**Kick-off: heavy-lift inspection hexacopter**

Our customer rents survey aircraft to bridge, mast and quarry inspectors. The renters change weekly, work in a hurry and land hard. The firm wants a battery-powered six-rotor drone with a stabilised zoom camera, and will take 120 a year. It is a premium product: reliability and quick repair come before price.

Targets:
- Opposite rotor axes 1600 mm apart, to suit the firm's landing pads and flight settings.
- Payload 10 kg besides the camera.
- With the camera alone, hover for 69 minutes on 2.1 kW. Mass ready to fly: 18.1 kg.
- 44.4 V nominal, from the firm's own packs: 22.2 V, 30 Ah, 66 x 200 x 96 mm, 2.66 kg. Old packs swell by up to 2 mm in thickness. Packs are changed without tools.
- A stopped rotor at full load must leave two minutes to land. A failed pack must also leave time to land.
- Landings at 2 g with full load, with a fore-and-aft drag of half that force.
- The camera pans 135 degrees each way, looks from level to straight down, and holds its horizon in a 45 degree bank. It stays 200 mm off the ground in every pose.
- The firm's payloads clamp to two 12 mm round rails at 155 mm centres, or take four M5 screws from below on 180 x 104 mm.
- It breaks down by hand into pieces under 1 m long. Pieces that aren't alike must not fit in each other's places.
- It works in showers.

We are a small sheet-metal and machining shop with some plastics work. We can't lay up composites, and at this volume an expensive mould needs a part that repeats on every aircraft.

## Design

## What has to be lifted, and by how many rotors

Four packs weigh 10.6 kg and six suitable motors 1.8 kg. With frame, legs, electronics and camera I estimate 20.8 kg ready to fly, so 30.8 kg, or 302 N, with the payload. Six rotors leaning 5 degrees then hover on about 50 N each. If one stops, its opposite must idle to keep the aircraft level, and four carry 302 / 4 / cos 5° = 76 N each. That case sizes the motor.

## The largest propeller the circle allows

Neighbouring rotors on a 1600 mm circle stand 800 mm apart. A 28 inch propeller (711 mm) leaves 89 mm between tips; a 32 inch one (813 mm) would overlap. A 24 inch one fits easily, but hover power rises with 1/diameter, from 2.1 to 2.45 kW, and costs some ten minutes.

At 20.8 kg each 0.397 m² disc lifts 34 N, which takes 200 W in theory, or 1.2 kW for six. At about 58 % overall efficiency that is 2.1 kW.

The bought 8112 outrunner gives 83 N at 3 N m and 39 A for 180 s, and 2 N m continuously. Full-load hover needs 1.8 N m, and the rotor-out case 2.7 N m. Drive is direct, on the motor's own bearings.

## Four packs, in two strings

The voltage asks for packs in pairs. Two packs make a 15.5 kg aircraft that flies about 54 minutes. Six lengthen the flight, but at 36 kg take-off the rotor-out case needs 89 N, over the motor's 83 N. Four hold 2,660 Wh.

Each pair is its own string with a 125 A fuse, current shunts and board terminals, so one failed pack leaves the other string. The packs stand on edge between lugs bent up from the deck. Soft 8 mm foam pads give about 5 mm on each side, enough for 2.7 mm of swelling per pack. The block's rounded corners reach 164 mm from the centre and pass the 340 mm hatch.

## A metal frame inside a plastic skin

A composite monocoque would be lightest, but we can't lay one up. A moulded nylon shell could be the structure instead. Its 54 mm stubs with 2 mm walls would survive full thrust, but damp nylon has a modulus near 1 GPa, and the last 58 mm of the stub alone would let the rotor rise by about 13 mm.

So aluminium carries the arms. Each arm stands on two 5 mm laser-cut ribs, 24 mm apart, between a 1 mm 7075 belly plate and a 2 mm 5052 deck 41 mm above it. Six vee braces carry shear between arms. Full thrust puts 83 N x 0.628 m = 52 N m on a pair of ribs. The two lower M3 screws of each socket take 52 / 0.025 / 2 = 1.04 kN each, about 207 MPa; preload and fatigue have still to be worked out.

The PA6 shell carries the lid and keeps weather out. It passes the arm sockets with about 1.5 mm of room, closed by foam rings, so its scatter and swelling don't move an arm.

## Arms that renters can't mix up

Folding hinges would keep each arm in place, but they put play into the joint that carries 52 N m, and a broken arm would need tools. I choose a plug-in arm: a turned spigot slides into a turned socket, and a hand-tightened collar draws its flange home. Power and signal mate in the same movement through a floating connector.

Rotors of opposite hand have their key on opposite sides of the spigot, and the key meets its way before the connectors touch. A wrong arm stops there.

The arm is a bought carbon tube tapering from 46 to 35 mm with a 1 mm wall. Its root carries 40 N m on 1,557 mm³, only 26 MPa, so stiffness decides: a parallel 35 mm tube has under half the root's second moment. I estimate the first arm modes at 21 to 26 Hz, below the rotors' 39 to 61 Hz. They are crossed at every start, so the idle speed must be set clear of them.

## Legs for hard landings

At 2 g each leg takes 302 N upward and 151 N of drag. At the socket's mouth, 130 mm inboard of the skid and 424 mm up the leg from the ground, that makes 39 and 64 N m, or 75 N m together. The bought 25 x 23 mm carbon tube sees 75,000 / 435 = 172 MPa.

The drag also puts 72 N m into the belly. A 1 mm plate can't take that in bending, so an 8 mm aluminium fork passes it to belly plate and deck as shear. Each leg plugs into a split socket and is held by a thumb screw. Retracting legs would clear the camera's side view, but add drives and mass that the brief doesn't ask for.

## Payload and camera

Two 12 x 10 mm carbon rails hang on four pinch hangers. A 1.5 mm plate clamped under them has four M5 clinch nuts outside the rails. Below it the gimbal sweeps a radius of about 100 mm, which a load on these screws has to leave free.

The gimbal hangs through a frame on four silicone balls in compression; if one tears, the plate above still rests on the frame. Three equal hollow-shaft motors turn yaw, roll and pitch. A 0.25 kg ball that is 5 mm out of balance needs 0.25 x 9.81 x 0.005 = 0.012 N m, against 0.1 N m rated. The motors' own bearings carry the axes, and a 688 bearing supports the ball's far side. Pins stop each axis 5 degrees past its range.

## Leads and rain

Arm leads run inside the tubes, with a service loop in each pod. Gimbal leads pass through the shafts and take a loose turn at each axis that they cross. No wire is fixed to the deck, so it lifts out.

The lid presses on a foam gasket by three draw latches. The thin lid gives between them, so the joint sheds rain but isn't watertight; four slots drain the belly. Pods are open to cool the controllers, and a rubber bung closes each arm behind them.

## How each family is made

Flat aluminium is laser-cut and needs no dies; ribs, braces and clamps are then tapped on edge in jigs. Sockets, spigots and collars are turned. The shell is rotationally moulded, because its mould is cheap for 120 hollow bodies, and the PC lid is formed over one tool. Pods number 720 a year and justify an injection mould in PA6-GF30; the mould parts on the neck's axis and a slide forms the neck bore. The gimbal's curved nylon parts are sintered, with their cable ways inside. Motors, propellers, controllers, plugs, latches and carbon tubes are bought.

## Building and servicing

The belly plate goes on under the shell first, then forks, ribs, braces and leg brackets, then the arm sockets from outside. Electronics, the packs' sockets and the deck follow through the hatch. Legs, arms, gimbal, propellers and packs come last.

Arms, legs and packs change by hand. The deck is slower: 52 screws hold it, because it is structure. Is that quick enough for the firm's repairs?

## Verdict on the brief

- **Wheelbase, voltage, payload interfaces:** met, at 1600 mm and 44.4 V, with the rails and screw pattern as given. With the camera fitted, a load under the plate has to leave the gimbal's sweep free.
- **10 kg payload:** not shown yet. Hover takes 1.8 N m of 2 N m, too close on an estimated mass: it has to be measured on a thrust stand, and the strength of rails and plate worked out.
- **Mass:** missed. The budget is 18.1 kg and my estimate 20.8 kg, the cost of metal and moulded plastic. I see no cheap way to lose 2.7 kg: will the firm accept 20.8 kg?
- **69 minutes on 2.1 kW:** the time is missed, and the power is to be tested. The estimate leaves only 9 % in the packs; landing with 20 % gives 61 minutes. The flight controller has still to be set to order the landing at 20 %; will the firm accept the shorter flight?
- **Stopped rotor:** open. 76 of 83 N for 180 s leaves 8 % for steering and for errors in the estimate, and the motors start warm. Two minutes from full-load hover are to be tested, with control; a shortfall of thrust needs a stronger motor. The four rotors left can't steer tilt and heading independently, so the flight controller must be set to let the aircraft turn as it lands.
- **Failed pack:** met with the camera alone, at 47 A. At full load the remaining string carries 86 A, and near the flight's end, at 40 V, 86 x 44.4 / 40 = 95 A. An 80 A fuse could blow under that, so each string has one of 125 A. The plugs are rated at 110 A, but leads and plugs have still to be tested for heat at 95 A, so it must land at once.
- **2 g landing:** undecided. The leg's 172 MPa needs the tube maker's limit beside it, and socket, bracket and a touchdown on one skid need sums before the test.
- **Camera:** met for each movement by itself, with 150 degrees of pan, 90 of tilt up and 135 down, and 85 of roll, and about 243 mm to the ground at worst. Panned square to the raised side in a 45 degree bank, a ball that stopped at 90 could look only 45 degrees below level; straight down takes 90 + 45 = 135. The roll motor's housing then stands 45 + atan(11 / 67) = 54 degrees off the lens's axis, outside a zoom lens's picture. But straight down in that bank points at the skid on the lowered side, 309 mm out and 297 mm below the ball, which lies in the middle of the picture. The leads have still to be tested over the longer turn. Looking square to the side, it sees a leg. Will the firm accept these blocked views, or must the legs retract?
- **Breakdown:** met for arms and legs. The longest piece is an arm with its propeller turned along it, 0.89 m. The key refuses a wrong arm held upright, the plug's shape refuses one held upside down, and legs fit either side. A leg also goes in back to front, which would put a red front cap at the rear. So all caps are black, and a red film on the shell's nose marks the front. But a propeller of the wrong hand fits every motor; the two hands need different hub patterns.
- **Packs:** changed without tools, with room for 2.7 mm of swelling; met.
- **Showers:** to be tested, but water past the lid can reach the packs' plugs and the power board. A coating for the board and sealing boots for the plugs aren't in the model yet, and must be added first.
- **Price:** not costed.

Release waits for the changes, sums and tests named here, and for the firm's answers.

design.py (build123d, millimetres) builds the pieces and their assembly, and ends with product, the parts list, where each made piece names the folder of its shop programs. Its other words: bodies: what moves as one, the first standing still; joins: how the copies of a body hold; joints: a tree, each at 0 in the pose drawn; after: joints that move first; loose: taken away before the rest moves; stops: copies that meet at the end of a range; followers: pushed along until they touch; cables: drawn only; order: each copy with the way it comes from, and how far; show: about six seconds of the product at work; pushed: stays until it is moved on; carries: the load of its use; yearly: how many are made in a year; spec: the ratings, loads, sizes and flows of such a product; drives: what moves each axis; tools: tool points with their payload; balances: it walks, flies, swims or balances. Part 1 of 4:

FILE: design.py
"""Heavy-lift hexacopter, 1600 mm wheelbase, with a three-axis ball camera. The nose points to -y."""
import functools
import math

from build123d import *


# ---- Screws and fits
PITCH = {2: 0.4, 2.5: 0.45, 3: 0.5, 4: 0.7, 5: 0.8, 6: 1.0}
CLEAR = {2: 2.4, 2.5: 2.9, 3: 3.4, 4: 4.5, 5: 5.5, 6: 6.6}
BOND = 0.1  # a glue line
SKIN, THIN, PLATE, THICK, HEAVY = 1, 1.5, 3, 5, 8
PIN_D = 3  # spring pins ISO 8752 and dowels ISO 2338

ARMS, LEG_ARMS, FREE_ARMS = range(6), (0, 3), (1, 2, 4, 5)
WHEELBASE, ARM_Z, DIHEDRAL = 1600, 516, 5
BELLY_Z, RIM_Z, LIP_Z, SHELL_WALL, HATCH_D = 478, 598, 607, 2, 340
FLOOR_Z, BELLY_D, BELLY_OPENING = BELLY_Z + SKIN, 348, 330
RIM_R, FLANK = 187, 25  # the upper wall and the lid's skirt lean in by FLANK
LEAN = math.tan(math.radians(FLANK))
DRUM = [(0, FLOOR_Z), (199, FLOOR_Z, 24), (RIM_R + 40 * LEAN, RIM_Z - 40, 80), (RIM_R, RIM_Z, 4), (177, RIM_Z, 1), (174, LIP_Z, 4), (0, LIP_Z)]
STUB_R, STUB_END, STUB_BLEND, SIDE_BLEND = 27, 298, 21, 14  # a foam ring and the socket's neck make the last 10 of each stub
STUB = [(0, 170), (31, 170), (31, 205, 60), (STUB_R, 240, 60), (STUB_R, STUB_END), (0, STUB_END)]
SIDE_STUB = [(0, 170), (41, 170), (41, 224, 30), (STUB_R, 246, 16), (STUB_R, STUB_END), (0, STUB_END)]
STUB_BORE, MAST_HOLE = 49.5, 18  # 1.5 clear of a socket and 3 of a mast foot, for the moulding's scatter and swelling
SHELL_SCREW_R, SHELL_SCREW_ANGLES, SHELL_SLOT = 169.5, (30, 150, 270), (4.4, 3.2)  # three screws in radial slots centre the shell on the belly plate
DRAIN_X, DRAIN_Y, DRAIN_L, DRAIN_W = 92, 55, 30, 5
NOSE_MARK_Z, NOSE_MARK_ANGLE, NOSE_MARK_T = (504, 534), 16, 0.3  # on the straight part of the shell's wall, under the front latch
GROMMET_AT, GROMMET_D = (0, 98), 10
BUTTON_AT, BUTTON_D = (114, 101), 8.2
ANTENNAS_AT, SMA_D, SMA_FLAT, SMA_PITCH = [(136, -55), (-111, 98)], 6.35, 2.7, 0.706  # SMA bulkhead sockets, 1/4-36 with a flat
WHIP_L, WHIP_TILT = 152, 37

GASKET_T, GASKET_FITTED, GASKET_R = 5, 3.6, (180.5, 184.5)  # the latches squeeze the foam by 28 %
LID_Z, LID_R, LID_FLANGE_R, LID_WALL = RIM_Z + GASKET_FITTED, 180, 185, 1.35
LID = [(0, -10), (LID_R + 10 * LEAN, -10), (LID_R - 31 * LEAN, 31, 34), (70, 49, 400), (0, 49)]
LATCH_ANGLES = (0, 120, 240)  # from the nose
LATCH_Z, LATCH_PITCH, KEEPER_V, PIVOT_V, PIVOT_N = 584, 17, 32, 7, 6.7
CRANK, PAST_CENTRE = 9, 1.2  # a lever draws its hook in by 12, and lies on its base when the pull has passed under its pivot
LEVER_OPEN, HOOK_OPEN = 110, 145
KEEPER_HOLE, KEEPER_T, WASHER_T = 4.5, 4, 0.5  # a keeper shifts 0.75 each way in its holes, which sets the gasket's squeeze
KEEPER_N = (LID_R - RIM_R + GASKET_FITTED * LEAN) * math.cos(math.radians(FLANK))

# ---- Frame inside the shell. Each arm stands on two ribs between belly plate and deck, and six braces pass the shear from arm to arm; the shell carries no arm
DECK_Z, DECK_T = 520, 2
DECK_TOP, FRAME_H = DECK_Z + DECK_T, DECK_Z - FLOOR_Z
RIB_Y, RIB_IN, RIB_END_H = 12, 108.5, 17  # a rib's distance from its arm's axis, its inner end, and half the height of its outer end
RIB_TOP_SCREWS, RIB_FOOT_SCREWS, LEG_RIB_FOOT_SCREWS = (113, 130, 139), (132, 144), (119, 144)
TENON_R, TENON, MORTISE = 121.5, (8, 1.8), (8.2, THICK + 0.4)  # the deck's mortises set the ribs, and back up their screws in shear
RIB_STEP, RIB_HEEL = 138, 149  # where a rib steps onto a hanger's backing, and where its foot ends
RIB_WINDOW, LEG_RIB_WINDOW = [(148, 496, 2.5), (163, 509, 2.5), (148, 506, 2.5)], [(122, 492, 4), (139, 492, 4), (139, 506, 4), (118, 506, 4)]
BRACE_R, BRACE_W, BRACE_HEAD, BRACE_FOOT = 108, 87, 39, 9  # its distance from the centre, its width, and its screws in deck and belly plate
BACKING_X, BACKING_W, BACKING_BAR, BACKING_SCREW = 155, 60, 14, 24.5
WING_R, WING_W, FINGER_X = 144.5, 42, 161  # the deck over a pair of ribs, and over a leg's backing
PACK, PAIR_X = (66, 200, 96), 67.5  # 6S 30 Ah lithium-ion pack, on edge
PAD, PAD_Y = (260, 14, 4), 77
PACK_Z = DECK_TOP + PAD[2]
STRAP_Y, STRAP_W, STRAP_T = 50, 20, 1.2
STOP_W, STOP_H, STOP_PLAY, END_STOP_X, SIDE_STOP_Y = 20, 16, 0.5, (18, 108), 72  # lugs bent up from the deck fence the packs in
STOP_PAD = (18, 9, 8)  # soft foam: it gives 5 when each pack is 2.7 thicker
DECK_X, DECK_Y = (reach + STOP_PLAY + STOP_PAD[2] - DECK_T for reach in (PAIR_X + PACK[0], PACK[1] / 2))
INLET_X, INLET_Y, INLET_SCREW, INLET_POST_H, INLET_POSTS = (-30, -10, 10, 30), 140, 22, 70, [(0, 161), (45, 131), (-45, 131)]
INLET_Z = FLOOR_Z + INLET_POST_H
QS8, QS8_POLES, QS8_L = (16, 35), 17, 22  # pack plugs with 8 mm contacts: body, pole spacing, length
XT60, XT60_POLES, XT60_PINS = (16, 8), 7.2, 15.4  # Amass plugs: body, pole spacing, and the board pins behind the mouth
XT30, XT30_POLES, XT30_PINS = (10, 5), 5, 14.1
FUSE_HOLDER, FUSE_STUDS, FUSE_AT = (52, 20, 16), 30, (27, 145)
REGULATOR, UNIT_R, UNIT_ANGLES, UNIT_SCREW = (50, 25, 12), 126.5, (30, 150, 210, 330), 20
VIDEO_RADIO, VIDEO_R = (66, 44, 14), 134
BOARD_D, BOARD_T, SPACER_H, RIM_SCREW_R, RIM_SCREW_ANGLES = 140, 2, 5, 65, (90, 195, 270, 345)
BOBBIN_X, BOBBIN_Y, BOBBIN_H = 27, 41, 15  # one gel mount at each side of the flight controller: it bounces at 17 Hz and rocks at 24, under the rotors' 39 to 61
BOARD_Z = FLOOR_Z + SPACER_H
BOARD_TOP = BOARD_Z + BOARD_T
OUTLET_ANGLE, TAP_ANGLE, SENSE_Y = [0, 45, 135, 180, 240, 300], [22.5, 210, 330], -53
FEED_MINUS_X, FEED_PLUS_X, FEED_Y = 8, 22, 56  # each string of packs has its own two terminals
TERMINAL, TERMINAL_PIN, TERMINAL_GRID, LUG_T, LUG_L = (10, 7), 1.5, 2.54, 1.2, 20  # M5 press-fit terminal with 4 x 4 pins, and its ring lug
TRAY_Z, CONTROLLER = BOARD_TOP + BOBBIN_H, (44, 72, 13)

# ---- Arm coupling
FIT_D, FIT_L, SEAL_D, SOCKET_WAY = 46, 13, 44, 41  # the socket's three bores, and the first one's depth
SOCKET_S, SOCKET_L, SOCKET_NECK, HEAD_L, THREAD_D, THREAD_P = 308, 130, 5, 10, 56, 1.5
SOCKET_R, TAIL_R = 23.2, 21.6
STUB_SEAL_D, STUB_SEAL_T = 53.4, 8  # foam, in a gap of 5
SOCKET_FOOT, RIB_SEAT, RIB_BOLT_Z, LEAD_SLOT = 6.5, 1.5, 12.5, (38, 16.4)  # the ribs' ends lie in a slot across the foot, under four screws
RIB_END = SOCKET_S - SOCKET_L + RIB_SEAT
CARRIER_T, CARRIER_SEAT, CARRIER_TAB, PLUG_BODY, PLUG_FLANGE = 2, 42.2, 3, (14, 26), 1.5
PLUG_FLOAT, PLUG_LEAD_IN = 0.5, 1.2  # each way, for the receptacle
SPIGOT_L, FLANGE_D, FLANGE_T, SLEEVE_L = 36, 53.5, 3, 52
KEY_W, KEY_L, KEY_Z, KEY_DEPTH = 3, 10, -6, 1.8  # DIN 6885 A key in a closed seat in the spigot; it enters its way 3 before the plugs meet
KEYWAY_W, KEYWAY_L, KEYWAY_R = KEY_W + 0.1, 12, 24  # in the socket's mouth, with a round back about KEYWAY_R
SEAL_Z, SEAL_W, SEAL_ROOT = -18, 2.1, 41.6
DRAG_Z, DRAG_ROOT, DRAG_BORE = (1.2, 3.5), 53.6, 56.2  # an O-ring drags in the collar's mouth, so that it can't shake loose
COLLAR_D, COLLAR_L, COLLAR_LIP, COLLAR_NOSE = 61, 17, 5, (54, 3)
SEAT_S = SOCKET_S + HEAD_L

# ---- Motor 8112, heights from its mounting face
MOUNT_Z, MOUNT_PCD, MOUNT_TAP, PILOT_D, PILOT_H = 16, 38, 9, 28, 1.5
SHAFT_D, HUB_TOP = 12, 25
STATOR_D, STATOR_Z, STATOR_H, COIL_H, SLOTS, MAGNETS = 81, 9, 12, 3, 36, 42
RING_D, BELL_D, BELL_Z, BELL_RIM, BELL_TOP, BELL_VENTS = 88, 90, 25.5, 28, 35, 12
BASE_WINDOWS, BELL_WINDOWS = (4, 14.5, 26.5, 8, 4.5), (6, 18, 41.5, 6, 4.5)  # count, radii, spoke, corner

# ---- Propeller, 28 x 9.2 inch; rows of radius, chord, twist, thickness, sweep
PROP_PCD, PROP_PILOT, PROP_HUB_D, PROP_HUB_H, PROP_PLATE_D = 23, 10, 38, 9, 32
BLADE = [(15, 21, 0, 7, 0), (30, 24, 8, 7, 0), (55, 34, 20, 6, 0), (90, 49, 20, 5, 1), (130, 55, 16, 4.5, 2),
         (180, 54, 12, 4, 2), (240, 47, 9, 3, 2), (300, 37, 7, 2.5, 1), (340, 28, 6, 2, 0), (355.5, 23, 6, 1.5, 0)]
PROP_ANGLE = [-96, -86, 90, 93, 92, -78]

POD_S = (WHEELBASE / 2 + (MOUNT_Z + BELL_TOP) * math.sin(math.radians(DIHEDRAL))) / math.cos(math.radians(DIHEDRAL))
TUBE_S, TUBE_ROOT_D, TUBE_TIP_D, TUBE_WALL, PIN_S = SEAT_S + FLANGE_T, 46, 35, 1, 368
NECK_L, NECK_PLUG, NECK_BLEND = 72, 35, 6  # the tube ends parallel over the pod's plug
POD_PIN_X = NECK_L + 16  # a level cross pin sets the rotor upright and backs up the bond
TUBE_L = round(POD_S - NECK_L - TUBE_S, 1)
TAPER = (TUBE_ROOT_D - TUBE_TIP_D) / 2 / (TUBE_L - NECK_PLUG)
POD_BOTTOM, POD_TOP, POD_MOUTH, POD_EYE = -23.5, 34, 57.4, 46.5
POD = [(0, POD_BOTTOM), (59, POD_BOTTOM, 1), (61.8, 1.5, 70), (58.5, 23.5, 22), (48, POD_TOP), (0, POD_TOP)]
EYE_BEAD_Z = 28  # a bead under the eye stiffens its rim, which carries the rotor's moments to the neck
POD_ROOM = [(0, POD_BOTTOM), (POD_MOUTH, POD_BOTTOM), (57, 22.2, 15), (51, EYE_BEAD_Z, 2), (POD_EYE + 0.1, EYE_BEAD_Z), (POD_EYE, POD_TOP), (0, POD_TOP)]
NECK_BORE, COVER_D, COVER_SCREW = (28.8, 29.8), 114, (9, 50)
BUNG_X, BUNG_T, ARM_LEADS = 99, 3, [(3.5, 5.5, -5), (3.5, -5.5, -5), (2.2, 0, 5)]  # plus, minus and signal: diameter, y, z
BRIDGE_R, BRIDGE_W, STANDOFF_STUD = 56.6, 50, 8
ESC, ESC_FINS, ESC_SCREW = (66, 38, 13), (46, 31), (17, 19.4)
WEEP_D, WEEP_AT = 2, (52, 13)  # small holes at the cover's two ends

# ---- Legs
SKID_X, SKID_Z, SPLAY, SKID_D, SKID_BORE, SKID_L = 309, 14, 18.5, 16, 13, 458
CAP_D, CAP_L, CAP_DEPTH = 28, 46, 35
LEG_D, LEG_BORE, MOUTH, LEG_DEPTH, LEG_PLUG_H = 25, 23, 411, 50, 10  # MOUTH: along the leg from the skid to its socket
LEG_SOCKET_W, LEG_SOCKET_L, LEG_NECK_L, CROSS_BOLTS = 30, 66, 32, (44, 60)
EAR_W, EAR_Y, THUMB_Y, THUMB_Z, SLIT_W = 12, 22, 17.5, 6, 2  # the slit parts the ears from end to end, so that fingers close the clamp
LEG_SOCKET_BORE = LEG_D + 0.02  # for a tube ground to 25 h9
BRACKET_IN, BRACKET_OUT, BRACKET_H, BRACKET_T, CHEEK_T, ROOT_R = 114, 184, 42, 5, 3, 1.5
BRACKET_W = LEG_SOCKET_W + 0.3  # inside; the cross bolts draw the cheeks in
TEE_D, TEE_LIP, TEE_TOP = 27, (29, 3), 40
TEE_FOOT_R = 9.5  # round the skid, 4.5 clear of the floor: the caps carry the aircraft up to 2.5 g
TEE_PLUG_L, TEE_BORE, TEE_PINS, SKID_PIN_L, LEG_PIN_L = 50, 20, (0, 65), 20, 26  # bonded and pinned to skid and leg

# ---- Rack
RAIL_D, RAIL_L, RAIL_X, RAIL_Z = 12, 480, 77.5, 426  # 12 mm payload rails at 155
HANGER_Y, HANGER_SCREW_X, CLAMP_Y, CLAMP_W, CLAMP_SCREW_X, PINCH_Z, CLAMP_FOOT = 134, 7, 43, 24, 8.5, 10.5, 9
PAYLOAD_Z, LOAD_AT = RAIL_Z - CLAMP_FOOT - THIN, (90, 52)  # a load is screwed from below into four M5 clinch nuts outside the rails
CLINCH_HOLE = 6.4
POST_AT, POST_H, DAMPER_AT, DAMPER_H, DAMPER_HOLE, BUSH_HOLE = (58, 52), 20, (42, 48), 10, 7, 10
CRADLE_Z = PAYLOAD_Z - POST_H - THIN
GIMBAL_Z = CRADLE_Z + THIN + DAMPER_H
HOOD_W, HOOD_H, HOOD_WALL, HOOD_SCREW, GIMBAL_BOARD_Z, GIMBAL_BOARD_SCREW = 58, 18, 1.6, 24.5, 8, 16

# ---- Gimbal, about the ball's centre
BALL_Z, BALL_R, BALL_WALL, BALL_FLAT, SEAM_Y, BALL_SCREW = 311, 54, 1.8, 48, -26, (31, 28)
BEZEL_D, BEZEL_Y, GLASS_D, GLASS_T = 56, -50, 47, 2
COVER_SEAM_X, SEAM_W, SEAM_DEPTH, VENT_AT, VENT = 30, 0.8, 0.5, (37, -18, 35), (11, 2)
CAMERA, CAMERA_BACK, CAMERA_SCREW = (32, 58, 42), 14, 12
DRIVE_D, DRIVE_H, DRIVE_PCD, DRIVE_BORE, DRIVE_WALL = 35, 22, 19, 7, 3
CHEEK_X, YOKE_R, YOKE_IN, YOKE_H, BOSS_D, TUNNEL_D = 49, 65, 56, 22, 38, 5
ROLL_Y, YAW_Z = 66, GIMBAL_Z - BALL_Z - DRIVE_H
SWING_R = 68.5
ROLL_END = ROLL_Y + DRIVE_H + 9
YAW_TUNNEL = [(16, 71.5), (66, 50), (ROLL_END - 4.5, 10)]
TRIM_D, TRIM_BORE, TRIM_BOSS = 35, 31, (18, 3)
IDLER_D, IDLER_RACE, IDLER_OUT, IDLER_W, IDLER_X = 8, 10.6, 16, 5, 50.5  # 688 bearing
INSERT_D, INSERT_L = 8, 12.7  # hole and length of an M6 heat-set insert
YAW_RANGE, ROLL_RANGE, PITCH_UP, PITCH_DOWN, OVERRUN = 150, 85, 90, 135, 5  # a dowel stops each axis OVERRUN past its range
STOP_PIN_L, STOP_HOLE, YAW_STOP_R, ROLL_STOP_R, PITCH_STOP_R = 10, PIN_D + BOND, 23, 24, 15
GIMBAL_LEAD_D, PORT_R, PORT_D, YAW_PORT = 0.9, 12.5, 4, (0, 15.5)  # each stator's lead plugs in through a port in its wall

# ---- Mast
MAST_S, MAST_D, MAST_Z, MAST_L = 260, 5, 45, 95  # heights from the arm's axis
FOOT_D, FOOT_STUD, FOOT_SEAT, FOOT_FLATS, FOOT_FLAT_H, FOOT_RING = 12, 10, SOCKET_R - 0.8, 10, 1, 14  # two flats key a foot in a slot across a thick ring of its socket
FOOT_TOP, FOOT_TIP_D = 100, 10  # the mast is bonded 55 deep, and its first mode, near 135 Hz, lies over the blades' 78 to 123
SPARE_D, SPARE_TOP, SPARE_WAIST = 11, 40, (8, 29, 34)  # the right stub's empty foot; waist: diameter, from and to
MAST_HEAD_H, RECEIVER_D, RECEIVER_H = 15, 66, 10

UP, DOWN = (Align.CENTER, Align.CENTER, Align.MIN), (Align.CENTER, Align.CENTER, Align.MAX)
TO_X, TO_MINUS_X, TO_Y, TO_MINUS_Y, FLIP = Rot(0, 90, 0), Rot(0, -90, 0), Rot(-90, 0, 0), Rot(90, 0, 0), Rot(180, 0, 0)
SIDES = (1, -1)
CUT = Mode.SUBTRACT


# ======== Helpers
def outline(corners):
    """A flat shape through corners (x, y) or (x, y, radius)."""
    with BuildSketch(mode=Mode.PRIVATE) as shape:
        with BuildLine():
            Polyline(*[c[:2] for c in corners], close=True)
        make_face()
        for x, y, radius in (c for c in corners if len(c) == 3):
            fillet(shape.vertices().sort_by_distance((x, y, 0))[0], radius)
    return shape.sketch


def mirrored(half):
    """Corners on the +x side, and then their mirror images."""
    return half + [(-x, *rest) for x, *rest in half[::-1]]


def inward(corners, wall):
    """The half section that lies one wall inside a half section that starts and ends on its axis."""
    ways = [(Vector(b[:2]) - Vector(a[:2])).normalized() for a, b in zip(corners, corners[1:])]
    normals = [Vector(-w.Y, w.X) for w in ways]
    inner = [(0, corners[0][1] + wall)]
    for corner, a, b in zip(corners[1:], normals, normals[1:]):
        p = Vector(corner[:2]) + (a + b) * wall / (1 + a.dot(b))
        radii = [r - math.copysign(wall, a.cross(b).Z) for r in corner[2:]]
        inner.append((p.X, p.Y, *(r for r in radii if r > 0.5)))
    return [*inner, (0, corners[-1][1] - wall)]


def turned(corners, at=Location(), mode=Mode.ADD):
    """Revolves a half section of corners (r, z) about the z axis of a place."""
    revolve(at * (Plane.XZ * outline(corners)), Axis.Z.located(at), mode=mode)


def rod(d, z0, z1, *places, mode=Mode.ADD):
    """A round boss, or a bore, from z0 to z1 at each place."""
    with Locations(*[p * Pos(0, 0, z0) for p in places or [Location()]]):
        Cylinder(d / 2, z1 - z0, align=UP, mode=mode)


def block(w, l, z0, z1, *places, r=0, mode=Mode.ADD):
    """A block w by l with upright corners of radius r, from z0 to z1 at each place."""
    shape = outline([(x, y, r) if r else (x, y) for x, y in four(w / 2, l / 2)])
    for p in places or [Location()]:
        extrude(p * Pos(0, 0, z0) * shape, z1 - z0, dir=way(p), mode=mode)


def tapped(d, depth, *places):
    """A blind tapped hole that runs down from each place, drilled two pitches deeper."""
    core, drilled = (d - PITCH[d]) / 2, depth + 2 * PITCH[d]
    for p in places:
        turned([(0, 0), (d / 2, 0), (d / 2, -depth), (core, -depth), (core, -drilled), (0, -drilled - 0.6 * core)], p, CUT)


def groove(root_d, z0, z1):
    """A square groove round the z axis."""
    turned([(root_d / 2, z0), (root_d, z0), (root_d, z1), (root_d / 2, z1)], mode=CUT)


def four(x, y):
    return [(x, y), (-x, y), (-x, -y), (x, -y)]


def polar(r, angle):
    return r * math.cos(math.radians(angle)), r * math.sin(math.radians(angle))


def circle_of(pcd, count=4, start=45):
    return [polar(pcd / 2, start + 360 / count * i) for i in range(count)]


def spots(points, at=Location()):
    return [at * Pos(*p) for p in points]


def way(place, direction=(0, 0, 1)):
    return (place * Pos(direction)).position - place.position


def pierce(d, points):
    """Round holes in the sketch being drawn."""
    with Locations(*points):
        Circle(d / 2, mode=CUT)


def sheet(profile, thickness):
    with BuildPart() as p:
        extrude(profile, thickness, dir=(0, 0, 1))
    return p.part


def lathe_piece(section):
    with BuildPart() as p:
        turned(section)
    return p.part


def window(count, inner, outer, spoke, corner):
    """The opening between two spokes of a wheel, centred on +x."""
    with BuildSketch(mode=Mode.PRIVATE) as s:
        Circle(outer)
        Circle(inner, mode=CUT)
        half = 180 / count
        apex = spoke / 2 / math.sin(math.radians(half))
        x, y = polar(2 * outer, half)
        add(outline([(apex, 0), (apex + x, -y), (apex + x, y)]), mode=Mode.INTERSECT)
        fillet([v for v in s.vertices() if abs(v.Y) > 1], corner)
    return s.sketch


# ======== Places
def arm_place(k):
    """x runs along arm k from the aircraft's centre."""
    return Pos(0, 0, ARM_Z) * Rot(0, 0, 60 * k) * Rot(0, -DIHEDRAL, 0)


def along_arm(k, s):
    """z runs along arm k from station s; +x is its underside."""
    return arm_place(k) * Pos(s, 0, 0) * TO_X


def coupling_place(k, s):
    """The key lies on one side of an anticlockwise arm and on the other side of a clockwise one, so neither enters the other's socket."""
    return along_arm(k, s) * Rot(0, 0, 180 * (k % 2))


def pod_place(k, z=0):
    return arm_place(k) * Pos(POD_S, 0, z)


def rotor_place(k, z=0):
    return pod_place(k, MOUNT_Z + z) * Rot(0, 0, PROP_ANGLE[k])


def leg_place(side, along=0):
    """z runs up the leg from the skid's axis."""
    return Pos(side * SKID_X, 0, SKID_Z) * Rot(0, -side * SPLAY, 0) * Pos(0, 0, along)


def bracket_place(side):
    return Pos(0, 0, BELLY_Z) * Rot(0, 0, 90 - 90 * side)


def backing_place(side):
    """Upright across a leg's two ribs."""
    return bracket_place(side) * Pos(BACKING_X - HEAVY / 2, 0, SKIN) * TO_X * Rot(0, 0, 90)


def latch_place(angle):
    """On the shell's flank: y runs up the slope and z out of it."""
    return Rot(0, 0, angle) * Pos(0, -RIM_R - (RIM_Z - LATCH_Z) * LEAN, LATCH_Z) * Rot(90 - FLANK, 0, 0)


def keeper_place(angle):
    return latch_place(angle) * Pos(0, KEEPER_V, KEEPER_N)


def mast_place(k, z=0):
    return arm_place(k) * Pos(MAST_S, 0, z)


def rib_place(k, side):
    return Rot(0, 0, 60 * k) * Pos(0, side * RIB_Y) * TO_MINUS_Y * Pos(0, 0, -THICK / 2)


def floor_place(angle, r):
    """On the belly plate: y runs outward."""
    return Rot(0, 0, angle - 90) * Pos(0, r, FLOOR_Z)


def brace_place(k):
    """Upright between arm k and the next."""
    return floor_place(60 * k + 30, BRACE_R) * TO_MINUS_Y * Pos(0, 0, -THICK / 2)


def fuse_place(side):
    """On the floor behind the deck, under the packs' sockets."""
    return Pos(side * FUSE_AT[0], FUSE_AT[1], FLOOR_Z)


def rim_place(angle, plug):
    """On the board's rim: z runs outward through a plug."""
    return Rot(0, 0, angle - 90) * Pos(0, BOARD_D / 2, BOARD_TOP + plug[1] / 2) * TO_Y


def outlet_place(k):
    return rim_place(OUTLET_ANGLE[k], XT60)


def inlet_place(x):
    return Pos(x, INLET_Y, INLET_Z + PLATE)


def plan(place):
    return tuple(place.position)[:2]


def on_ribs(arms, radii):
    return [plan(Rot(0, 0, 60 * k) * Pos(r, side * RIB_Y)) for k in arms for side in SIDES for r in radii]


def on_braces(x):
    return [plan(brace_place(k) * Pos(side * x, 0, THICK / 2)) for k in ARMS for side in SIDES]


LATCH_HOLES = [(s * LATCH_PITCH / 2, 0) for s in SIDES]
HANGERS, CLAMPS = four(RAIL_X, HANGER_Y), four(RAIL_X, CLAMP_Y)
HANGER_HOLES = [(x + s * HANGER_SCREW_X, y) for x, y in HANGERS for s in SIDES]
CLAMP_HOLES = [(x + s * CLAMP_SCREW_X, y) for x, y in CLAMPS for s in SIDES]
BRACKET_HOLES, BRACKET_RIB_HOLES = [(BACKING_X, s * BACKING_SCREW) for s in SIDES], on_ribs([0], LEG_RIB_FOOT_SCREWS)
RIB_HOLES, BACKING_RIB_HOLES, LEG_RIB_HOLES = on_ribs(FREE_ARMS, RIB_FOOT_SCREWS[:1]), on_ribs(FREE_ARMS, RIB_FOOT_SCREWS[1:]), on_ribs(LEG_ARMS, LEG_RIB_FOOT_SCREWS)
LEG_HOLES = [(s * x, y) for s in SIDES for x, y in BRACKET_HOLES]
BRACE_HOLES, DECK_HOLES = on_braces(BRACE_FOOT), on_ribs(ARMS, RIB_TOP_SCREWS) + on_braces(BRACE_HEAD)
SHELL_HOLES = [polar(SHELL_SCREW_R, angle) for angle in SHELL_SCREW_ANGLES]
PACK_STOPS = [*(Rot(0, 0, turn) * Pos(s * x, DECK_Y) for turn in (0, 180) for s in SIDES for x in END_STOP_X),
              *(Rot(0, 0, turn) * Pos(s * SIDE_STOP_Y, DECK_X) for turn in (90, 270) for s in SIDES)]  # y runs out from the deck's edge
UNITS = [*(floor_place(angle, UNIT_R) for angle in UNIT_ANGLES), floor_place(270, VIDEO_R)]
UNIT_HOLES = [plan(at * Pos(s * UNIT_SCREW, 0)) for at in UNITS for s in SIDES]
BOBBIN_HOLES, RIM_HOLES = [(BOBBIN_X, 0), (0, BOBBIN_Y), (-BOBBIN_X, 0), (0, -BOBBIN_Y)], [polar(RIM_SCREW_R, angle) for angle in RIM_SCREW_ANGLES]
BOARD_HOLES = BOBBIN_HOLES + RIM_HOLES
FEEDS = [(side * x, FEED_Y) for side in SIDES for x in (FEED_MINUS_X, FEED_PLUS_X)]
TERMINAL_PINS = [plan(at) for at in GridLocations(TERMINAL_GRID, TERMINAL_GRID, 4, 4)]
INLET_HOLES = [(x, INLET_Y + s * INLET_SCREW) for x in INLET_X for s in SIDES]
BALL = Pos(0, 0, BALL_Z)
YAW_DRIVE, ROLL_DRIVE, PITCH_DRIVE = Pos(0, 0, YAW_Z), Pos(0, ROLL_Y, 0) * TO_Y, Pos(CHEEK_X - DRIVE_H, 0, 0) * TO_X
DRIVES = [YAW_DRIVE, ROLL_DRIVE, PITCH_DRIVE]  # z runs from the rotor's face to the stator's
DRIVE_HOLES = circle_of(DRIVE_PCD)
TRIMS = [Pos(0, ROLL_END, 0) * TO_Y, Pos(YOKE_R - 1, 0, 0) * TO_X, Pos(1 - YOKE_R, 0, 0) * TO_MINUS_X]
BALL_SCREWS = [Pos(x, SEAM_Y, z) * TO_MINUS_Y for x, z in four(*BALL_SCREW)]
CAMERA_SCREWS = [Pos(0, CAMERA_BACK, s * CAMERA_SCREW) * TO_Y for s in SIDES]
YAW_STOP = Pos(0, -YAW_STOP_R, YAW_Z + DRIVE_H - 4)  # z runs along a stop pin from its free end
ROLL_STOP, PITCH_STOP = Pos(0, 60, ROLL_STOP_R) * TO_Y, Pos(2.5 - BALL_FLAT, PITCH_STOP_R, 0) * TO_MINUS_X
ROLL_PORT, PITCH_PORT = ROLL_DRIVE * Pos(PORT_R, 0, DRIVE_H), PITCH_DRIVE * Pos(-PORT_R, 0, DRIVE_H)


# ======== Body
@functools.cache
def hull(wall=0.0):
    """The drum with its six blended stubs, one wall inside the skin."""
    with BuildPart() as p:
        turned(inward(DRUM, wall), Rot(0, 0, 30))
        for k in ARMS:
            *side, corner, centre = inward(SIDE_STUB if k in LEG_ARMS else STUB, wall)
            turned([*side, (*corner, wall) if wall else corner, centre], along_arm(k, 0) * Rot(0, 0, 180))  # the melt rounds the hollow's end
        seams = [e for e in p.edges() if e.geom_type == GeomType.BSPLINE]
        fillet([e for e in seams if abs(e.center().Y) > 80], STUB_BLEND + wall)
        fillet([e for e in seams if abs(e.center().Y) < 80], SIDE_BLEND + wall)
    return p.part


def make_shell():
    skin, room = hull(), hull(SHELL_WALL)
    with BuildPart() as p:
        add(skin)
        add(room, mode=CUT)
        rod(HATCH_D, RIM_Z, LIP_Z + 1, mode=CUT)
        rod(BELLY_OPENING, BELLY_Z, FLOOR_Z + SHELL_WALL + 1, mode=CUT)
        rod(STUB_BORE, -SHELL_WALL - 1, 1, *[along_arm(k, STUB_END) for k in ARMS], mode=CUT)
        rod(CLEAR[3], -5, 1, *[at for a in LATCH_ANGLES for at in spots(LATCH_HOLES, latch_place(a))], mode=CUT)
        rod(MAST_HOLE, STUB_R - 8, STUB_R + 1, mast_place(0), mast_place(3), mode=CUT)
        rod(SHELL_SLOT[1], BELLY_Z, FLOOR_Z + SHELL_WALL + 1, *spots(SHELL_HOLES), mode=CUT)
    return p.part


def d_section(play=0.0):
    """An antenna socket's thread with its flat."""
    with BuildSketch(mode=Mode.PRIVATE) as s:
        Circle(SMA_D / 2 + play)
        with Locations((SMA_FLAT + play + SMA_D / 2, 0)):
            Rectangle(SMA_D, SMA_D, mode=CUT)
    return s.sketch


def make_belly_plate():
    """The frame's lower skin; ribs, legs, rack and all the electrics stand on it."""
    antenna_hole = d_section(0.1)
    with BuildSketch() as s:
        Circle(BELLY_D / 2)
        with Locations(*four(DRAIN_X, DRAIN_Y)):
            SlotOverall(DRAIN_L, DRAIN_W, mode=CUT)
        with Locations(*ANTENNAS_AT):
            add(antenna_hole, mode=CUT)
        with PolarLocations(SHELL_SCREW_R, len(SHELL_SCREW_ANGLES), SHELL_SCREW_ANGLES[0]):
            SlotOverall(*SHELL_SLOT, mode=CUT)
        pierce(CLEAR[3], RIB_HOLES + LEG_RIB_HOLES + BACKING_RIB_HOLES + BRACE_HOLES + HANGER_HOLES + UNIT_HOLES + INLET_POSTS + BOARD_HOLES)
        pierce(CLEAR[5], LEG_HOLES)
        pierce(BUTTON_D, [BUTTON_AT])
        pierce(GROMMET_D, [GROMMET_AT])
    return sheet(s.sketch, SKIN)


def make_lid():
    """The flange stiffens the rim between the latches, and lies on the gasket."""
    with BuildPart() as p:
        turned(LID, Rot(0, 0, 30))
        turned([(0, 0), (LID_FLANGE_R, 0), (LID_FLANGE_R, LID_WALL), (0, LID_WALL)], Rot(0, 0, 30))
        turned(inward(LID, LID_WALL), Rot(0, 0, 30), CUT)
        split(bisect_by=Plane.XY)
        rod(KEEPER_HOLE, -4, 1, *[at for a in LATCH_ANGLES for at in spots(LATCH_HOLES, Pos(0, 0, -LID_Z) * keeper_place(a))], mode=CUT)
    return p.part


def foam_ring(outside, bore, thickness):
    with BuildSketch() as s:
        Circle(outside / 2)
        Circle(bore / 2, mode=CUT)
    return sheet(s.sketch, thickness)


def make_lid_gasket():
    return foam_ring(2 * GASKET_R[1], 2 * GASKET_R[0], GASKET_T)


def make_stub_seal():
    return foam_ring(STUB_SEAL_D, 2 * SOCKET_R, STUB_SEAL_T)


RIB_AXIS = Pos(0, ARM_Z) * Rot(0, 0, DIHEDRAL)


def on_arm(s, z, *radius):
    """A corner of a rib, given along and above the arm's axis."""
    return *plan(RIB_AXIS * Pos(s, z)), *radius


def rib_outline(underside, window):
    """Radius along x, height along y: a foot on the belly plate, a ledge with a tenon under the deck, and a horn up to the arm socket."""
    inner, outer, top = TENON_R - TENON[0] / 2, TENON_R + TENON[0] / 2, DECK_Z + TENON[1]
    horn = [on_arm(RIB_END - 3, -RIB_END_H, 4), on_arm(RIB_END, -RIB_END_H), on_arm(RIB_END, RIB_END_H), on_arm(RIB_END - 12, RIB_END_H, 6), (WING_R + 5, DECK_Z, 9)]
    ledge = [(outer, DECK_Z), (outer, top, 0.5), (inner, top, 0.5), (inner, DECK_Z), (RIB_IN, DECK_Z)]
    with BuildSketch(mode=Mode.PRIVATE) as s:
        add(outline(underside + horn + ledge))
        add(outline(window), mode=CUT)
    return s.sketch


def rib_profile():
    toe, step = RIB_FOOT_SCREWS[0] - 4.5, FLOOR_Z + PLATE
    foot = [(toe, 488, 3), (toe, FLOOR_Z), (RIB_STEP, FLOOR_Z), (RIB_STEP, step), (RIB_HEEL, step), (RIB_HEEL, 488, 8)]
    return rib_outline([(RIB_IN, 509, 3), (135, 506, 8), (135, 493, 6), *foot], RIB_WINDOW)


def leg_rib_profile():
    """Over a leg: its longer foot takes the bracket's screws, and it clears the backing's bar."""
    return rib_outline([(RIB_IN, 510, 4), (BRACKET_IN, 491, 10), (BRACKET_IN, FLOOR_Z), (RIB_HEEL, FLOOR_Z), (RIB_HEEL, FLOOR_Z + BACKING_BAR + 0.5, 10)], LEG_RIB_WINDOW)


RIB_TOP_TAPS = [*(Pos(r, DECK_Z, THICK / 2) * TO_Y for r in RIB_TOP_SCREWS), *(RIB_AXIS * Pos(RIB_END, side * RIB_BOLT_Z, THICK / 2) * TO_X for side in SIDES)]
RIB_TAPS = RIB_TOP_TAPS + [Pos(r, FLOOR_Z + PLATE * (r > RIB_STEP), THICK / 2) * TO_MINUS_Y for r in RIB_FOOT_SCREWS]
LEG_RIB_TAPS = RIB_TOP_TAPS + [Pos(r, FLOOR_Z, THICK / 2) * TO_MINUS_Y for r in LEG_RIB_FOOT_SCREWS]
BRACE_TAPS = [at for s in SIDES for at in (Pos(s * BRACE_HEAD, FRAME_H, THICK / 2) * TO_Y, Pos(s * BRACE_FOOT, 0, THICK / 2) * TO_MINUS_Y)]
RIB_TAP_DEPTH = 8


def edge_tapped(profile, taps):
    with BuildPart() as p:
        extrude(profile, THICK, dir=(0, 0, 1))
        tapped(3, RIB_TAP_DEPTH, *taps)
    return p.part


def make_rib():
    return edge_tapped(rib_profile(), RIB_TAPS)


def make_leg_rib():
    return edge_tapped(leg_rib_profile(), LEG_RIB_TAPS)


def brace_profile():
    """A vee, whose top chord is the deck; straps and leads pass through it."""
    foot, head, w = BRACE_FOOT + 4.5, BRACE_HEAD - 4.5, BRACE_W / 2
    return outline(mirrored([(foot, 0), (foot, 9, 4), (w, FRAME_H - 10, 4), (w, FRAME_H), (head, FRAME_H), (head, FRAME_H - 8, 4), (5, 11.5, 6)]))


def make_frame_brace():
    return edge_tapped(brace_profile(), BRACE_TAPS)


BACKING_FOOT_TAP, BACKING_HEAD_TAP = (5, 11.5), (4, 9.5)  # thread and depth
BACKING_FEET = [Pos(s * BACKING_SCREW, 0, HEAVY / 2) * TO_MINUS_Y for s in SIDES]
BACKING_HEADS = [Pos(s * BACKING_SCREW, FRAME_H, HEAVY / 2) * TO_Y for s in SIDES]


def leg_backing_profile():
    w = BACKING_W / 2
    return outline(mirrored([(w, 0, 1), (w, BACKING_BAR + 4), (BACKING_SCREW + 4.5, FRAME_H, 1), (BACKING_SCREW - 4.5, FRAME_H, 1), (RIB_Y + 5.5, BACKING_BAR, 5)]))


def make_leg_backing():
    """A fork round a leg's two ribs, which hands the leg's fore-and-aft moment to belly plate and deck as shear."""
    with BuildPart() as p:
        extrude(leg_backing_profile(), HEAVY, dir=(0, 0, 1))
        tapped(*BACKING_FOOT_TAP, *BACKING_FEET)
        tapped(*BACKING_HEAD_TAP, *BACKING_HEADS)
    return p.part


def make_hanger_backing():
    """Ties a hanger's two screws to the two ribs over it; x runs along the arm."""
    hanger, w = [plan(Rot(0, 0, -60) * Pos(at)) for at in HANGER_HOLES[:2]], RIB_Y + 5
    with BuildSketch() as s:
        add(outline([(RIB_STEP + 0.5, -w, 2), (151, -w, 6), (hanger[0][0] + 5.5, hanger[0][1] - 4, 5), (hanger[0][0] + 5.5, 2, 5), (151, w, 6), (RIB_STEP + 0.5, w, 2)]))
        pierce(CLEAR[3], hanger + on_ribs([0], RIB_FOOT_SCREWS[1:]))
    return sheet(s.sketch, PLATE)


def deck_profile():
    """The deck inside its bends, with a wing over each pair of ribs and two fingers over each leg's backing."""
    def wing(r, side, radius):
        return *plan(Rot(0, 0, 60) * Pos(r, side * WING_W / 2)), radius

    edge, notch, lug = PAIR_X + PACK[0], BACKING_SCREW - 5.5, END_STOP_X[0] + STOP_W / 2 + 3
    finger = [(WING_R, notch, 6), (FINGER_X, notch, 4), (FINGER_X, BACKING_W / 2 + 3, 6), (edge, STRAP_Y - STRAP_W / 2 - 0.5, 4)]
    side = [(edge, SIDE_STOP_Y - STOP_W / 2, 1.5), (DECK_X, SIDE_STOP_Y - STOP_W / 2), (DECK_X, SIDE_STOP_Y + STOP_W / 2), (edge, SIDE_STOP_Y + STOP_W / 2, 1.5)]
    end = [(END_STOP_X[1] + STOP_W / 2 + 2, DECK_Y, 2), (END_STOP_X[1] - STOP_W / 2 - 3, DECK_Y, 3), wing(WING_R, -1, 5), wing(WING_R, 1, 5), wing(119, 1, 8),
           (lug, BRACE_R + 5, 3), (lug, DECK_Y, 1.5)]
    quarter = finger + side + end
    with BuildSketch(mode=Mode.PRIVATE) as s:
        add(outline(mirrored([(x, -y, *r) for x, y, *r in quarter[::-1]] + quarter)))
        RectangleRounded(156, 64, 26, mode=CUT)
        with Locations(*four(38, 55)):
            RectangleRounded(44, 24, 10, mode=CUT)
        pierce(22, four(111, 58))
        with Locations(*[(0, side * STRAP_Y) for side in SIDES]):
            RectangleRounded(6, STRAP_W + 4, 1.5, mode=CUT)  # the straps' inner legs
        with Locations(*[Rot(0, 0, 60 * k) * Pos(TENON_R, side * RIB_Y) for k in ARMS for side in SIDES]):
            Rectangle(*MORTISE, mode=CUT)
        pierce(CLEAR[3], DECK_HOLES)
        pierce(CLEAR[4], LEG_HOLES)
    return s.sketch


def stop_profile():
    """A pack stop above its bend."""
    return outline([(-STOP_W / 2, 0), (STOP_W / 2, 0), (STOP_W / 2, STOP_H - 2 * DECK_T, 3), (-STOP_W / 2, STOP_H - 2 * DECK_T, 3)])


def make_deck():
    with BuildPart() as stop:
        with BuildSketch(Plane.YZ), Locations((0, 2 * DECK_T)):
            Circle(2 * DECK_T)
            Circle(DECK_T, mode=CUT)
            Rectangle(2 * DECK_T, 2 * DECK_T, align=(Align.MIN, Align.MAX), mode=Mode.INTERSECT)
        extrude(amount=STOP_W / 2, both=True)
        extrude(Pos(0, DECK_T, 2 * DECK_T) * (Plane.XZ * stop_profile()), DECK_T, dir=(0, 1, 0))
    with BuildPart() as p:
        extrude(deck_profile(), DECK_T, dir=(0, 0, 1))
        with Locations(*PACK_STOPS):
            add(stop.part)
    return p.part


def make_stop_pad():
    with BuildSketch() as s:
        RectangleRounded(STOP_PAD[0], STOP_PAD[1], 2)
    return sheet(s.sketch, STOP_PAD[2])


def make_inlet_plate():
    """Carries the packs' sockets on posts of its own, so that no wire ties the deck down."""
    near, far = INLET_Y - INLET_SCREW - 4.7, INLET_Y + INLET_SCREW + 4.7
    with BuildSketch() as s:
        add(outline(mirrored([(28, near), (39, near + 1.5, 4), (51.5, INLET_POSTS[1][1] + 2, 6), (41.5, far - 6, 4), (34, far, 3)])))
        with Locations(*[(x, INLET_Y) for x in INLET_X]):
            RectangleRounded(QS8[0] + 0.4, QS8[1] + 0.4, 1, mode=CUT)
        pierce(CLEAR[3], INLET_HOLES + INLET_POSTS)
    return sheet(s.sketch, PLATE)


def make_pack_pad():
    with BuildSketch() as s:
        RectangleRounded(PAD[0], PAD[1], 4)
    return sheet(s.sketch, PAD[2])


def make_tray():
    with BuildSketch() as s:
        RectangleRounded(CONTROLLER[0], CONTROLLER[1], 5)
        SlotCenterToCenter(2 * BOBBIN_X, 10)
        SlotCenterToCenter(2 * BOBBIN_Y, 10, rotation=90)
        RectangleRounded(CONTROLLER[0] - 16, CONTROLLER[1] - 22, 6, mode=CUT)
        pierce(CLEAR[3], BOBBIN_HOLES)
    return sheet(s.sketch, THIN)


def make_power_board():
    with BuildSketch() as s:
        Circle(BOARD_D / 2)
        pierce(3.2, BOARD_HOLES)
        pierce(TERMINAL_PIN, [(x + dx, y + dy) for x, y in FEEDS for dx, dy in TERMINAL_PINS])
        pierce(2.7, [Rot(0, 0, angle) * Pos(BOARD_D / 2 - XT60_PINS, side * XT60_POLES / 2) for angle in OUTLET_ANGLE for side in SIDES])
        pierce(1.9, [Rot(0, 0, angle) * Pos(BOARD_D / 2 - XT30_PINS, side * XT30_POLES / 2) for angle in TAP_ANGLE for side in SIDES])
    return sheet(s.sketch, BOARD_T)


LEAD_WAY_R, MAST_BORE_R, STUD_RELIEF = 1.5, MAST_D / 2 + 0.05, (2.3, 1.6)  # relief: radius and length
STUD = [(2.4, -FOOT_STUD), (3, 0.6 - FOOT_STUD), (3, -STUD_RELIEF[1]), (STUD_RELIEF[0], -STUD_RELIEF[1]), (STUD_RELIEF[0], 0), (FOOT_D / 2, 0)]
FOOT_H, SPARE_H = FOOT_TOP - FOOT_SEAT, SPARE_TOP - FOOT_SEAT
FOOT_OUTSIDE = [(FOOT_D / 2, MAST_Z - FOOT_SEAT), (FOOT_TIP_D / 2, FOOT_H - 0.8), (FOOT_TIP_D / 2 - 0.8, FOOT_H)]
FOOT_INSIDE = [(MAST_BORE_R, FOOT_H), (MAST_BORE_R, MAST_Z - FOOT_SEAT), (LEAD_WAY_R, MAST_Z - FOOT_SEAT), (LEAD_WAY_R, -FOOT_STUD)]
SPARE_OUTSIDE = [(FOOT_D / 2, SPARE_WAIST[1] - FOOT_SEAT), (SPARE_D / 2, SPARE_WAIST[2] - FOOT_SEAT), (SPARE_D / 2, SPARE_H - 0.8), (SPARE_D / 2 - 0.8, SPARE_H)]


def foot_flats():
    block(FOOT_D, FOOT_D, 0, FOOT_FLAT_H, *[Pos(side * (FOOT_FLATS + FOOT_D) / 2, 0) for side in SIDES], mode=CUT)


def make_mast_foot():
    with BuildPart() as p:
        turned(STUD + FOOT_OUTSIDE + FOOT_INSIDE, Rot(0, 0, 90))
        foot_flats()
    return p.part


def make_spare_foot():
    """Closes the seat for a second mast."""
    with BuildPart() as p:
        turned([(0, -FOOT_STUD), *STUD, *SPARE_OUTSIDE, (0, SPARE_H)], Rot(0, 0, 90))
        groove(SPARE_WAIST[0], SPARE_WAIST[1] - FOOT_SEAT, SPARE_WAIST[2] - FOOT_SEAT)
        foot_flats()
    return p.part


def make_mast_seal():
    return foam_ring(MAST_HOLE + 2.2, FOOT_D, 4)


SADDLE_R, SADDLE_T, SADDLE = SOCKET_WAY / 2, 4, (14, 12)


def saddle_profile():
    """Seen along the arm."""
    with BuildSketch(mode=Mode.PRIVATE) as s:
        Rectangle(SADDLE[1], SADDLE_T + 1, align=(Align.CENTER, Align.MIN))
        with Locations((0, SADDLE_T - SADDLE_R)):
            Circle(SADDLE_R, mode=Mode.INTERSECT)
    return s.sketch


def make_mast_saddle():
    with BuildPart() as p:
        extrude(Plane.YZ * saddle_profile(), SADDLE[0] / 2, both=True)
        rod(CLEAR[6], 0, SADDLE_T, mode=CUT)
    return p.part


MAST_HEAD_SECTION = [(MAST_BORE_R, 0), (4.5, 0), (5, 0.5), (5, MAST_HEAD_H - 6), (14, MAST_HEAD_H - 2), (14, MAST_HEAD_H), (LEAD_WAY_R, MAST_HEAD_H),
                     (LEAD_WAY_R, MAST_HEAD_H - 3), (MAST_BORE_R, MAST_HEAD_H - 3)]


def make_mast_head():
    return lathe_piece(MAST_HEAD_SECTION)


# ======== Arm
CARRIER_Z, FOOT_Z = HEAD_L - SPIGOT_L - 2 * PLUG_FLANGE - 0.5 - CARRIER_T, SOCKET_FOOT - SOCKET_L
RING_Z = MAST_S - SOCKET_S
SOCKET_OUTSIDE = [(TAIL_R - 0.5, -SOCKET_L), (TAIL_R, 0.5 - SOCKET_L), (TAIL_R, RING_Z - FOOT_RING / 2 - 2), (SOCKET_R, RING_Z - FOOT_RING / 2), (SOCKET_R, -SOCKET_NECK),
                  (STUB_R, -SOCKET_NECK), (STUB_R, 0), (THREAD_D / 2 - 0.4, 0), (THREAD_D / 2, 0.4)]
SOCKET_HEAD = [(THREAD_D / 2, HEAD_L - 1), (THREAD_D / 2 - 1, HEAD_L)]
SOCKET_INSIDE = [(FIT_D / 2 + 0.6, HEAD_L), (FIT_D / 2, HEAD_L - 1.6), (FIT_D / 2, HEAD_L - FIT_L), (SEAL_D / 2, HEAD_L - FIT_L - 2), (SEAL_D / 2, CARRIER_Z),
                 (SOCKET_WAY / 2, CARRIER_Z)]
RIB_BOLTS, RIB_SEAT_W, RIB_LEAD_IN, FOOT_SLOT_W = four(RIB_BOLT_Z, RIB_Y), 2 * RIB_Y + THICK + 0.5, 0.5, FOOT_FLATS + 0.05

def keyway_profile():
    with BuildSketch(mode=Mode.PRIVATE) as s, Locations((0, KEYWAY_R - 3)):
        SlotCenterToCenter(6, KEYWAY_W, rotation=90)
    return s.sketch


def make_arm_socket():
    half, floor = RIB_SEAT_W / 2, RIB_SEAT - SOCKET_L
    seat = outline(mirrored([(half + RIB_LEAD_IN, -SOCKET_L), (half, RIB_LEAD_IN - SOCKET_L), (half, floor)]))
    with BuildPart() as p:
        turned([(0, -SOCKET_L), *SOCKET_OUTSIDE, *SOCKET_HEAD, *SOCKET_INSIDE, (SOCKET_WAY / 2, FOOT_Z), (0, FOOT_Z)], Rot(0, 0, 70))
        groove(DRAG_ROOT, *DRAG_Z)
        extrude(Plane.YZ * seat, SOCKET_R, both=True, mode=CUT)
        with BuildSketch(Plane.XY.offset(FOOT_Z)):
            SlotOverall(*LEAD_SLOT)
        extrude(amount=-SOCKET_FOOT, mode=CUT)
        rod(CLEAR[3], -SOCKET_L, FOOT_Z, *spots(RIB_BOLTS), mode=CUT)
        for turn in (TO_X, TO_MINUS_X):  # a mast foot's seat, either way up
            block(FOOT_SLOT_W, 2 * SOCKET_R, FOOT_SEAT, STUB_R, Pos(0, 0, RING_Z) * turn, mode=CUT)
            rod(CLEAR[6], 0, STUB_R, Pos(0, 0, RING_Z) * turn, mode=CUT)
        extrude(Pos(0, 0, HEAD_L) * keyway_profile(), KEYWAY_L, dir=(0, 0, -1), mode=CUT)
    return p.part


SPIGOT_R, SEAL_R, SLEEVE_R, SLEEVE_END = FIT_D / 2 - 0.025, SEAL_D / 2 - 0.025, TUBE_ROOT_D / 2 - TUBE_WALL - BOND, FLANGE_T + SLEEVE_L
SPIGOT_NOSE = [(SEAL_R - 0.2, -SPIGOT_L), (SEAL_R, 0.6 - SPIGOT_L), (SEAL_R, -FIT_L - 0.5), (SPIGOT_R, 0.5 - FIT_L), (SPIGOT_R, 0), (FLANGE_D / 2, 0)]
SPIGOT_TAIL = [(FLANGE_D / 2, FLANGE_T), (SLEEVE_R, FLANGE_T), (SLEEVE_R - TAPER * SLEEVE_L, SLEEVE_END)]
SPIGOT_INSIDE = [(18, SLEEVE_END), (18, 46.5), (19.8, 44.5), (19.8, SEAL_Z - 2), (20.6, SEAL_Z - 3), (20.6, CARRIER_T - SPIGOT_L),
                 (CARRIER_SEAT / 2, CARRIER_T - SPIGOT_L), (CARRIER_SEAT / 2, -SPIGOT_L)]
SPIGOT_RECESSES = [(40.6, SEAL_Z + 2.5, 44.5), (41.2, 1, 20)]  # diameter, from and to
KEY_PLACE, KEY_SEAT = Pos(0, SPIGOT_R - KEY_DEPTH, KEY_Z) * TO_Y * Rot(0, 0, 90), (KEY_L + 0.05, KEY_W + 0.05)  # on the seat's floor
NOTCH_W, NOTCH_END = CARRIER_TAB + 0.1, CARRIER_T - SPIGOT_L


def make_arm_spigot():
    with BuildPart() as p:
        turned(SPIGOT_NOSE + SPIGOT_TAIL + SPIGOT_INSIDE, Rot(0, 0, 45))
        for recess in SPIGOT_RECESSES:
            rod(*recess, Rot(0, 0, 45), mode=CUT)
        groove(SEAL_ROOT, SEAL_Z - SEAL_W / 2, SEAL_Z + SEAL_W / 2)
        with BuildSketch(Plane(KEY_PLACE)):
            SlotOverall(*KEY_SEAT)
        extrude(amount=KEY_W, mode=CUT)
        with BuildSketch(Plane.XZ), Locations((0, NOTCH_END - 4)):  # for the plug carrier's tab
            SlotCenterToCenter(8, NOTCH_W, rotation=90)
        extrude(amount=-FIT_D, mode=CUT)
        rod(3, -FIT_D, FIT_D, Pos(0, 0, PIN_S - SEAT_S) * TO_X, mode=CUT)  # one hole for each hand of arm
    return p.part


COLLAR_OUTSIDE = [(COLLAR_D / 2 - 0.8, -COLLAR_L), (COLLAR_D / 2, 0.8 - COLLAR_L), (COLLAR_D / 2, -COLLAR_NOSE[1] - 1), (COLLAR_D / 2 - 1, -COLLAR_NOSE[1]),
                  (COLLAR_NOSE[0] / 2, -COLLAR_NOSE[1]), (COLLAR_NOSE[0] / 2, -1), (COLLAR_NOSE[0] / 2 - 1, 0)]
COLLAR_BORE, COLLAR_RELIEF, COLLAR_MOUTH = TUBE_ROOT_D + 0.6, 3, 2.6


def make_collar():
    with BuildPart() as p:
        turned([(0, -COLLAR_L), *COLLAR_OUTSIDE, (0, 0)])
        rod(COLLAR_BORE, -COLLAR_L, 0, mode=CUT)
        rod(THREAD_D, -COLLAR_L, -COLLAR_LIP, mode=CUT)
        rod(THREAD_D + 0.2, -COLLAR_LIP - COLLAR_RELIEF, -COLLAR_LIP, mode=CUT)
        turned([(0, -COLLAR_L), (DRAG_BORE / 2 + 0.4, -COLLAR_L), (DRAG_BORE / 2, 0.6 - COLLAR_L), (DRAG_BORE / 2, COLLAR_MOUTH - COLLAR_L), (0, COLLAR_MOUTH - COLLAR_L)], mode=CUT)
    return p.part


def carrier(seat_d, play, tab=0):
    """A disc with a window for a plug's body."""
    with BuildSketch() as s:
        Circle(seat_d / 2 - 0.05)
        if tab:
            Rectangle(tab, SEAL_R - 0.15, align=(Align.CENTER, Align.MIN))
        RectangleRounded(PLUG_BODY[0] + 2 * play, PLUG_BODY[1] + 2 * play, 3, mode=CUT)
    return sheet(s.sketch, CARRIER_T)


def make_plug_carrier():
    return carrier(CARRIER_SEAT, BOND, CARRIER_TAB)


def make_receptacle_carrier():
    """A keyed dummy spigot holds it square to the keyway while its glue sets."""
    return carrier(SEAL_D, PLUG_FLOAT)


PLUG_R, PLUG_END = TUBE_TIP_D / 2 - TUBE_WALL - BOND, NECK_L + NECK_PLUG
NECK_WAY = [(0, 50), (NECK_BORE[0] / 2, 50), (NECK_BORE[1] / 2, PLUG_END), (0, PLUG_END)]
POD_PIN = Pos(-POD_PIN_X, 0, 0) * TO_Y


def pod_skin():
    with BuildPart() as p:
        turned(POD)
        rod(TUBE_TIP_D, 40, NECK_L, TO_MINUS_X)
        fillet([e for e in p.edges() if e.geom_type == GeomType.BSPLINE], NECK_BLEND)
        turned([(0, NECK_L), (PLUG_R, NECK_L), (PLUG_R, PLUG_END - 1), (PLUG_R - 0.6, PLUG_END), (0, PLUG_END)], TO_MINUS_X)
    return p.part


def pod_room():
    """The hollow, less four insert bosses under the dome and their ribs."""
    with BuildPart() as p:
        turned(POD_ROOM)
        for at in spots(four(*COVER_SCREW), Pos(0, 0, MOUNT_Z)):
            turned([(0, 0), (4, 0), (4.4, 20), (0, 20)], at, CUT)
            rod(4, 0, 10, at)
        block(1.6, 8, MOUNT_Z, POD_TOP, *spots(four(COVER_SCREW[0], COVER_SCREW[1] + 6.5)), mode=CUT)
    return p.part


def make_pod():
    skin, room = pod_skin(), pod_room()
    with BuildPart() as p:
        add(skin)
        add(room, mode=CUT)
        turned(NECK_WAY, TO_MINUS_X, CUT)
        rod(PIN_D, -TUBE_TIP_D, TUBE_TIP_D, POD_PIN, mode=CUT)
    return p.part


def make_neck_bung():
    """Grips the leads, and keeps the rain that falls through the pod out of the arm."""
    with BuildSketch() as s:
        Circle(NECK_BORE[1] / 2 + 0.2)
        for d, y, z in ARM_LEADS:
            pierce(d, [(z, y)])
    return sheet(s.sketch, BUNG_T)


def make_motor_plate():
    with BuildSketch() as s:
        Circle(BRIDGE_R)
        Rectangle(BRIDGE_W, 3 * BRIDGE_R, mode=Mode.INTERSECT)
        fillet(s.vertices(), 3)
        Circle(PILOT_D / 2 + 0.25, mode=CUT)
        pierce(CLEAR[4], circle_of(MOUNT_PCD))
        pierce(CLEAR[3], four(*COVER_SCREW))
    return sheet(s.sketch, PLATE)


def make_pod_cover():
    with BuildSketch() as vents:
        Circle(42)
        Rectangle(90, 66, mode=CUT)
        fillet([v for v in vents.vertices()], 1.5)
    with BuildSketch() as s:
        Circle(COVER_D / 2)
        RectangleRounded(ESC_FINS[0] + 1, ESC_FINS[1] + 1, 1.5, mode=CUT)
        add(vents.sketch, mode=CUT)
        with Locations(*[(0, side * 25) for side in SIDES]):
            SlotOverall(66, 4.5, mode=CUT)
        for start in (23, 113, 203, 293):
            SlotArc(Edge.make_circle(50.5, start_angle=start, end_angle=start + 44), 4, mode=CUT)
        pierce(CLEAR[3], four(*COVER_SCREW))
        pierce(CLEAR[2.5], four(*ESC_SCREW))
        pierce(WEEP_D, four(*WEEP_AT))
    return sheet(s.sketch, THIN)


def make_propeller_plate():
    with BuildSketch() as s:
        Circle(PROP_PLATE_D / 2)
        Circle(PROP_PILOT / 2, mode=CUT)
        pierce(CLEAR[3], circle_of(PROP_PCD))
    return sheet(s.sketch, PLATE)


# ======== Legs
CHEEK_BOLTS = [((p := leg_place(1, MOUTH + z).position).X, p.Z - BELLY_Z) for z in CROSS_BOLTS]
CHEEK_OUT, CHEEK_WINDOWS, CROSS_BOLT_HOLE = BRACKET_W / 2 + CHEEK_T, [(12, (142, -19)), (7, (127, -15.5))], 5.1


def cheek_profile():
    """The leg bracket from the side: x outward, y up from the belly."""
    return outline([(BRACKET_IN, 0), (BRACKET_IN, -20, 6), (156, -BRACKET_H, 14), (BRACKET_OUT, -BRACKET_H, 18), (BRACKET_OUT, 0)])
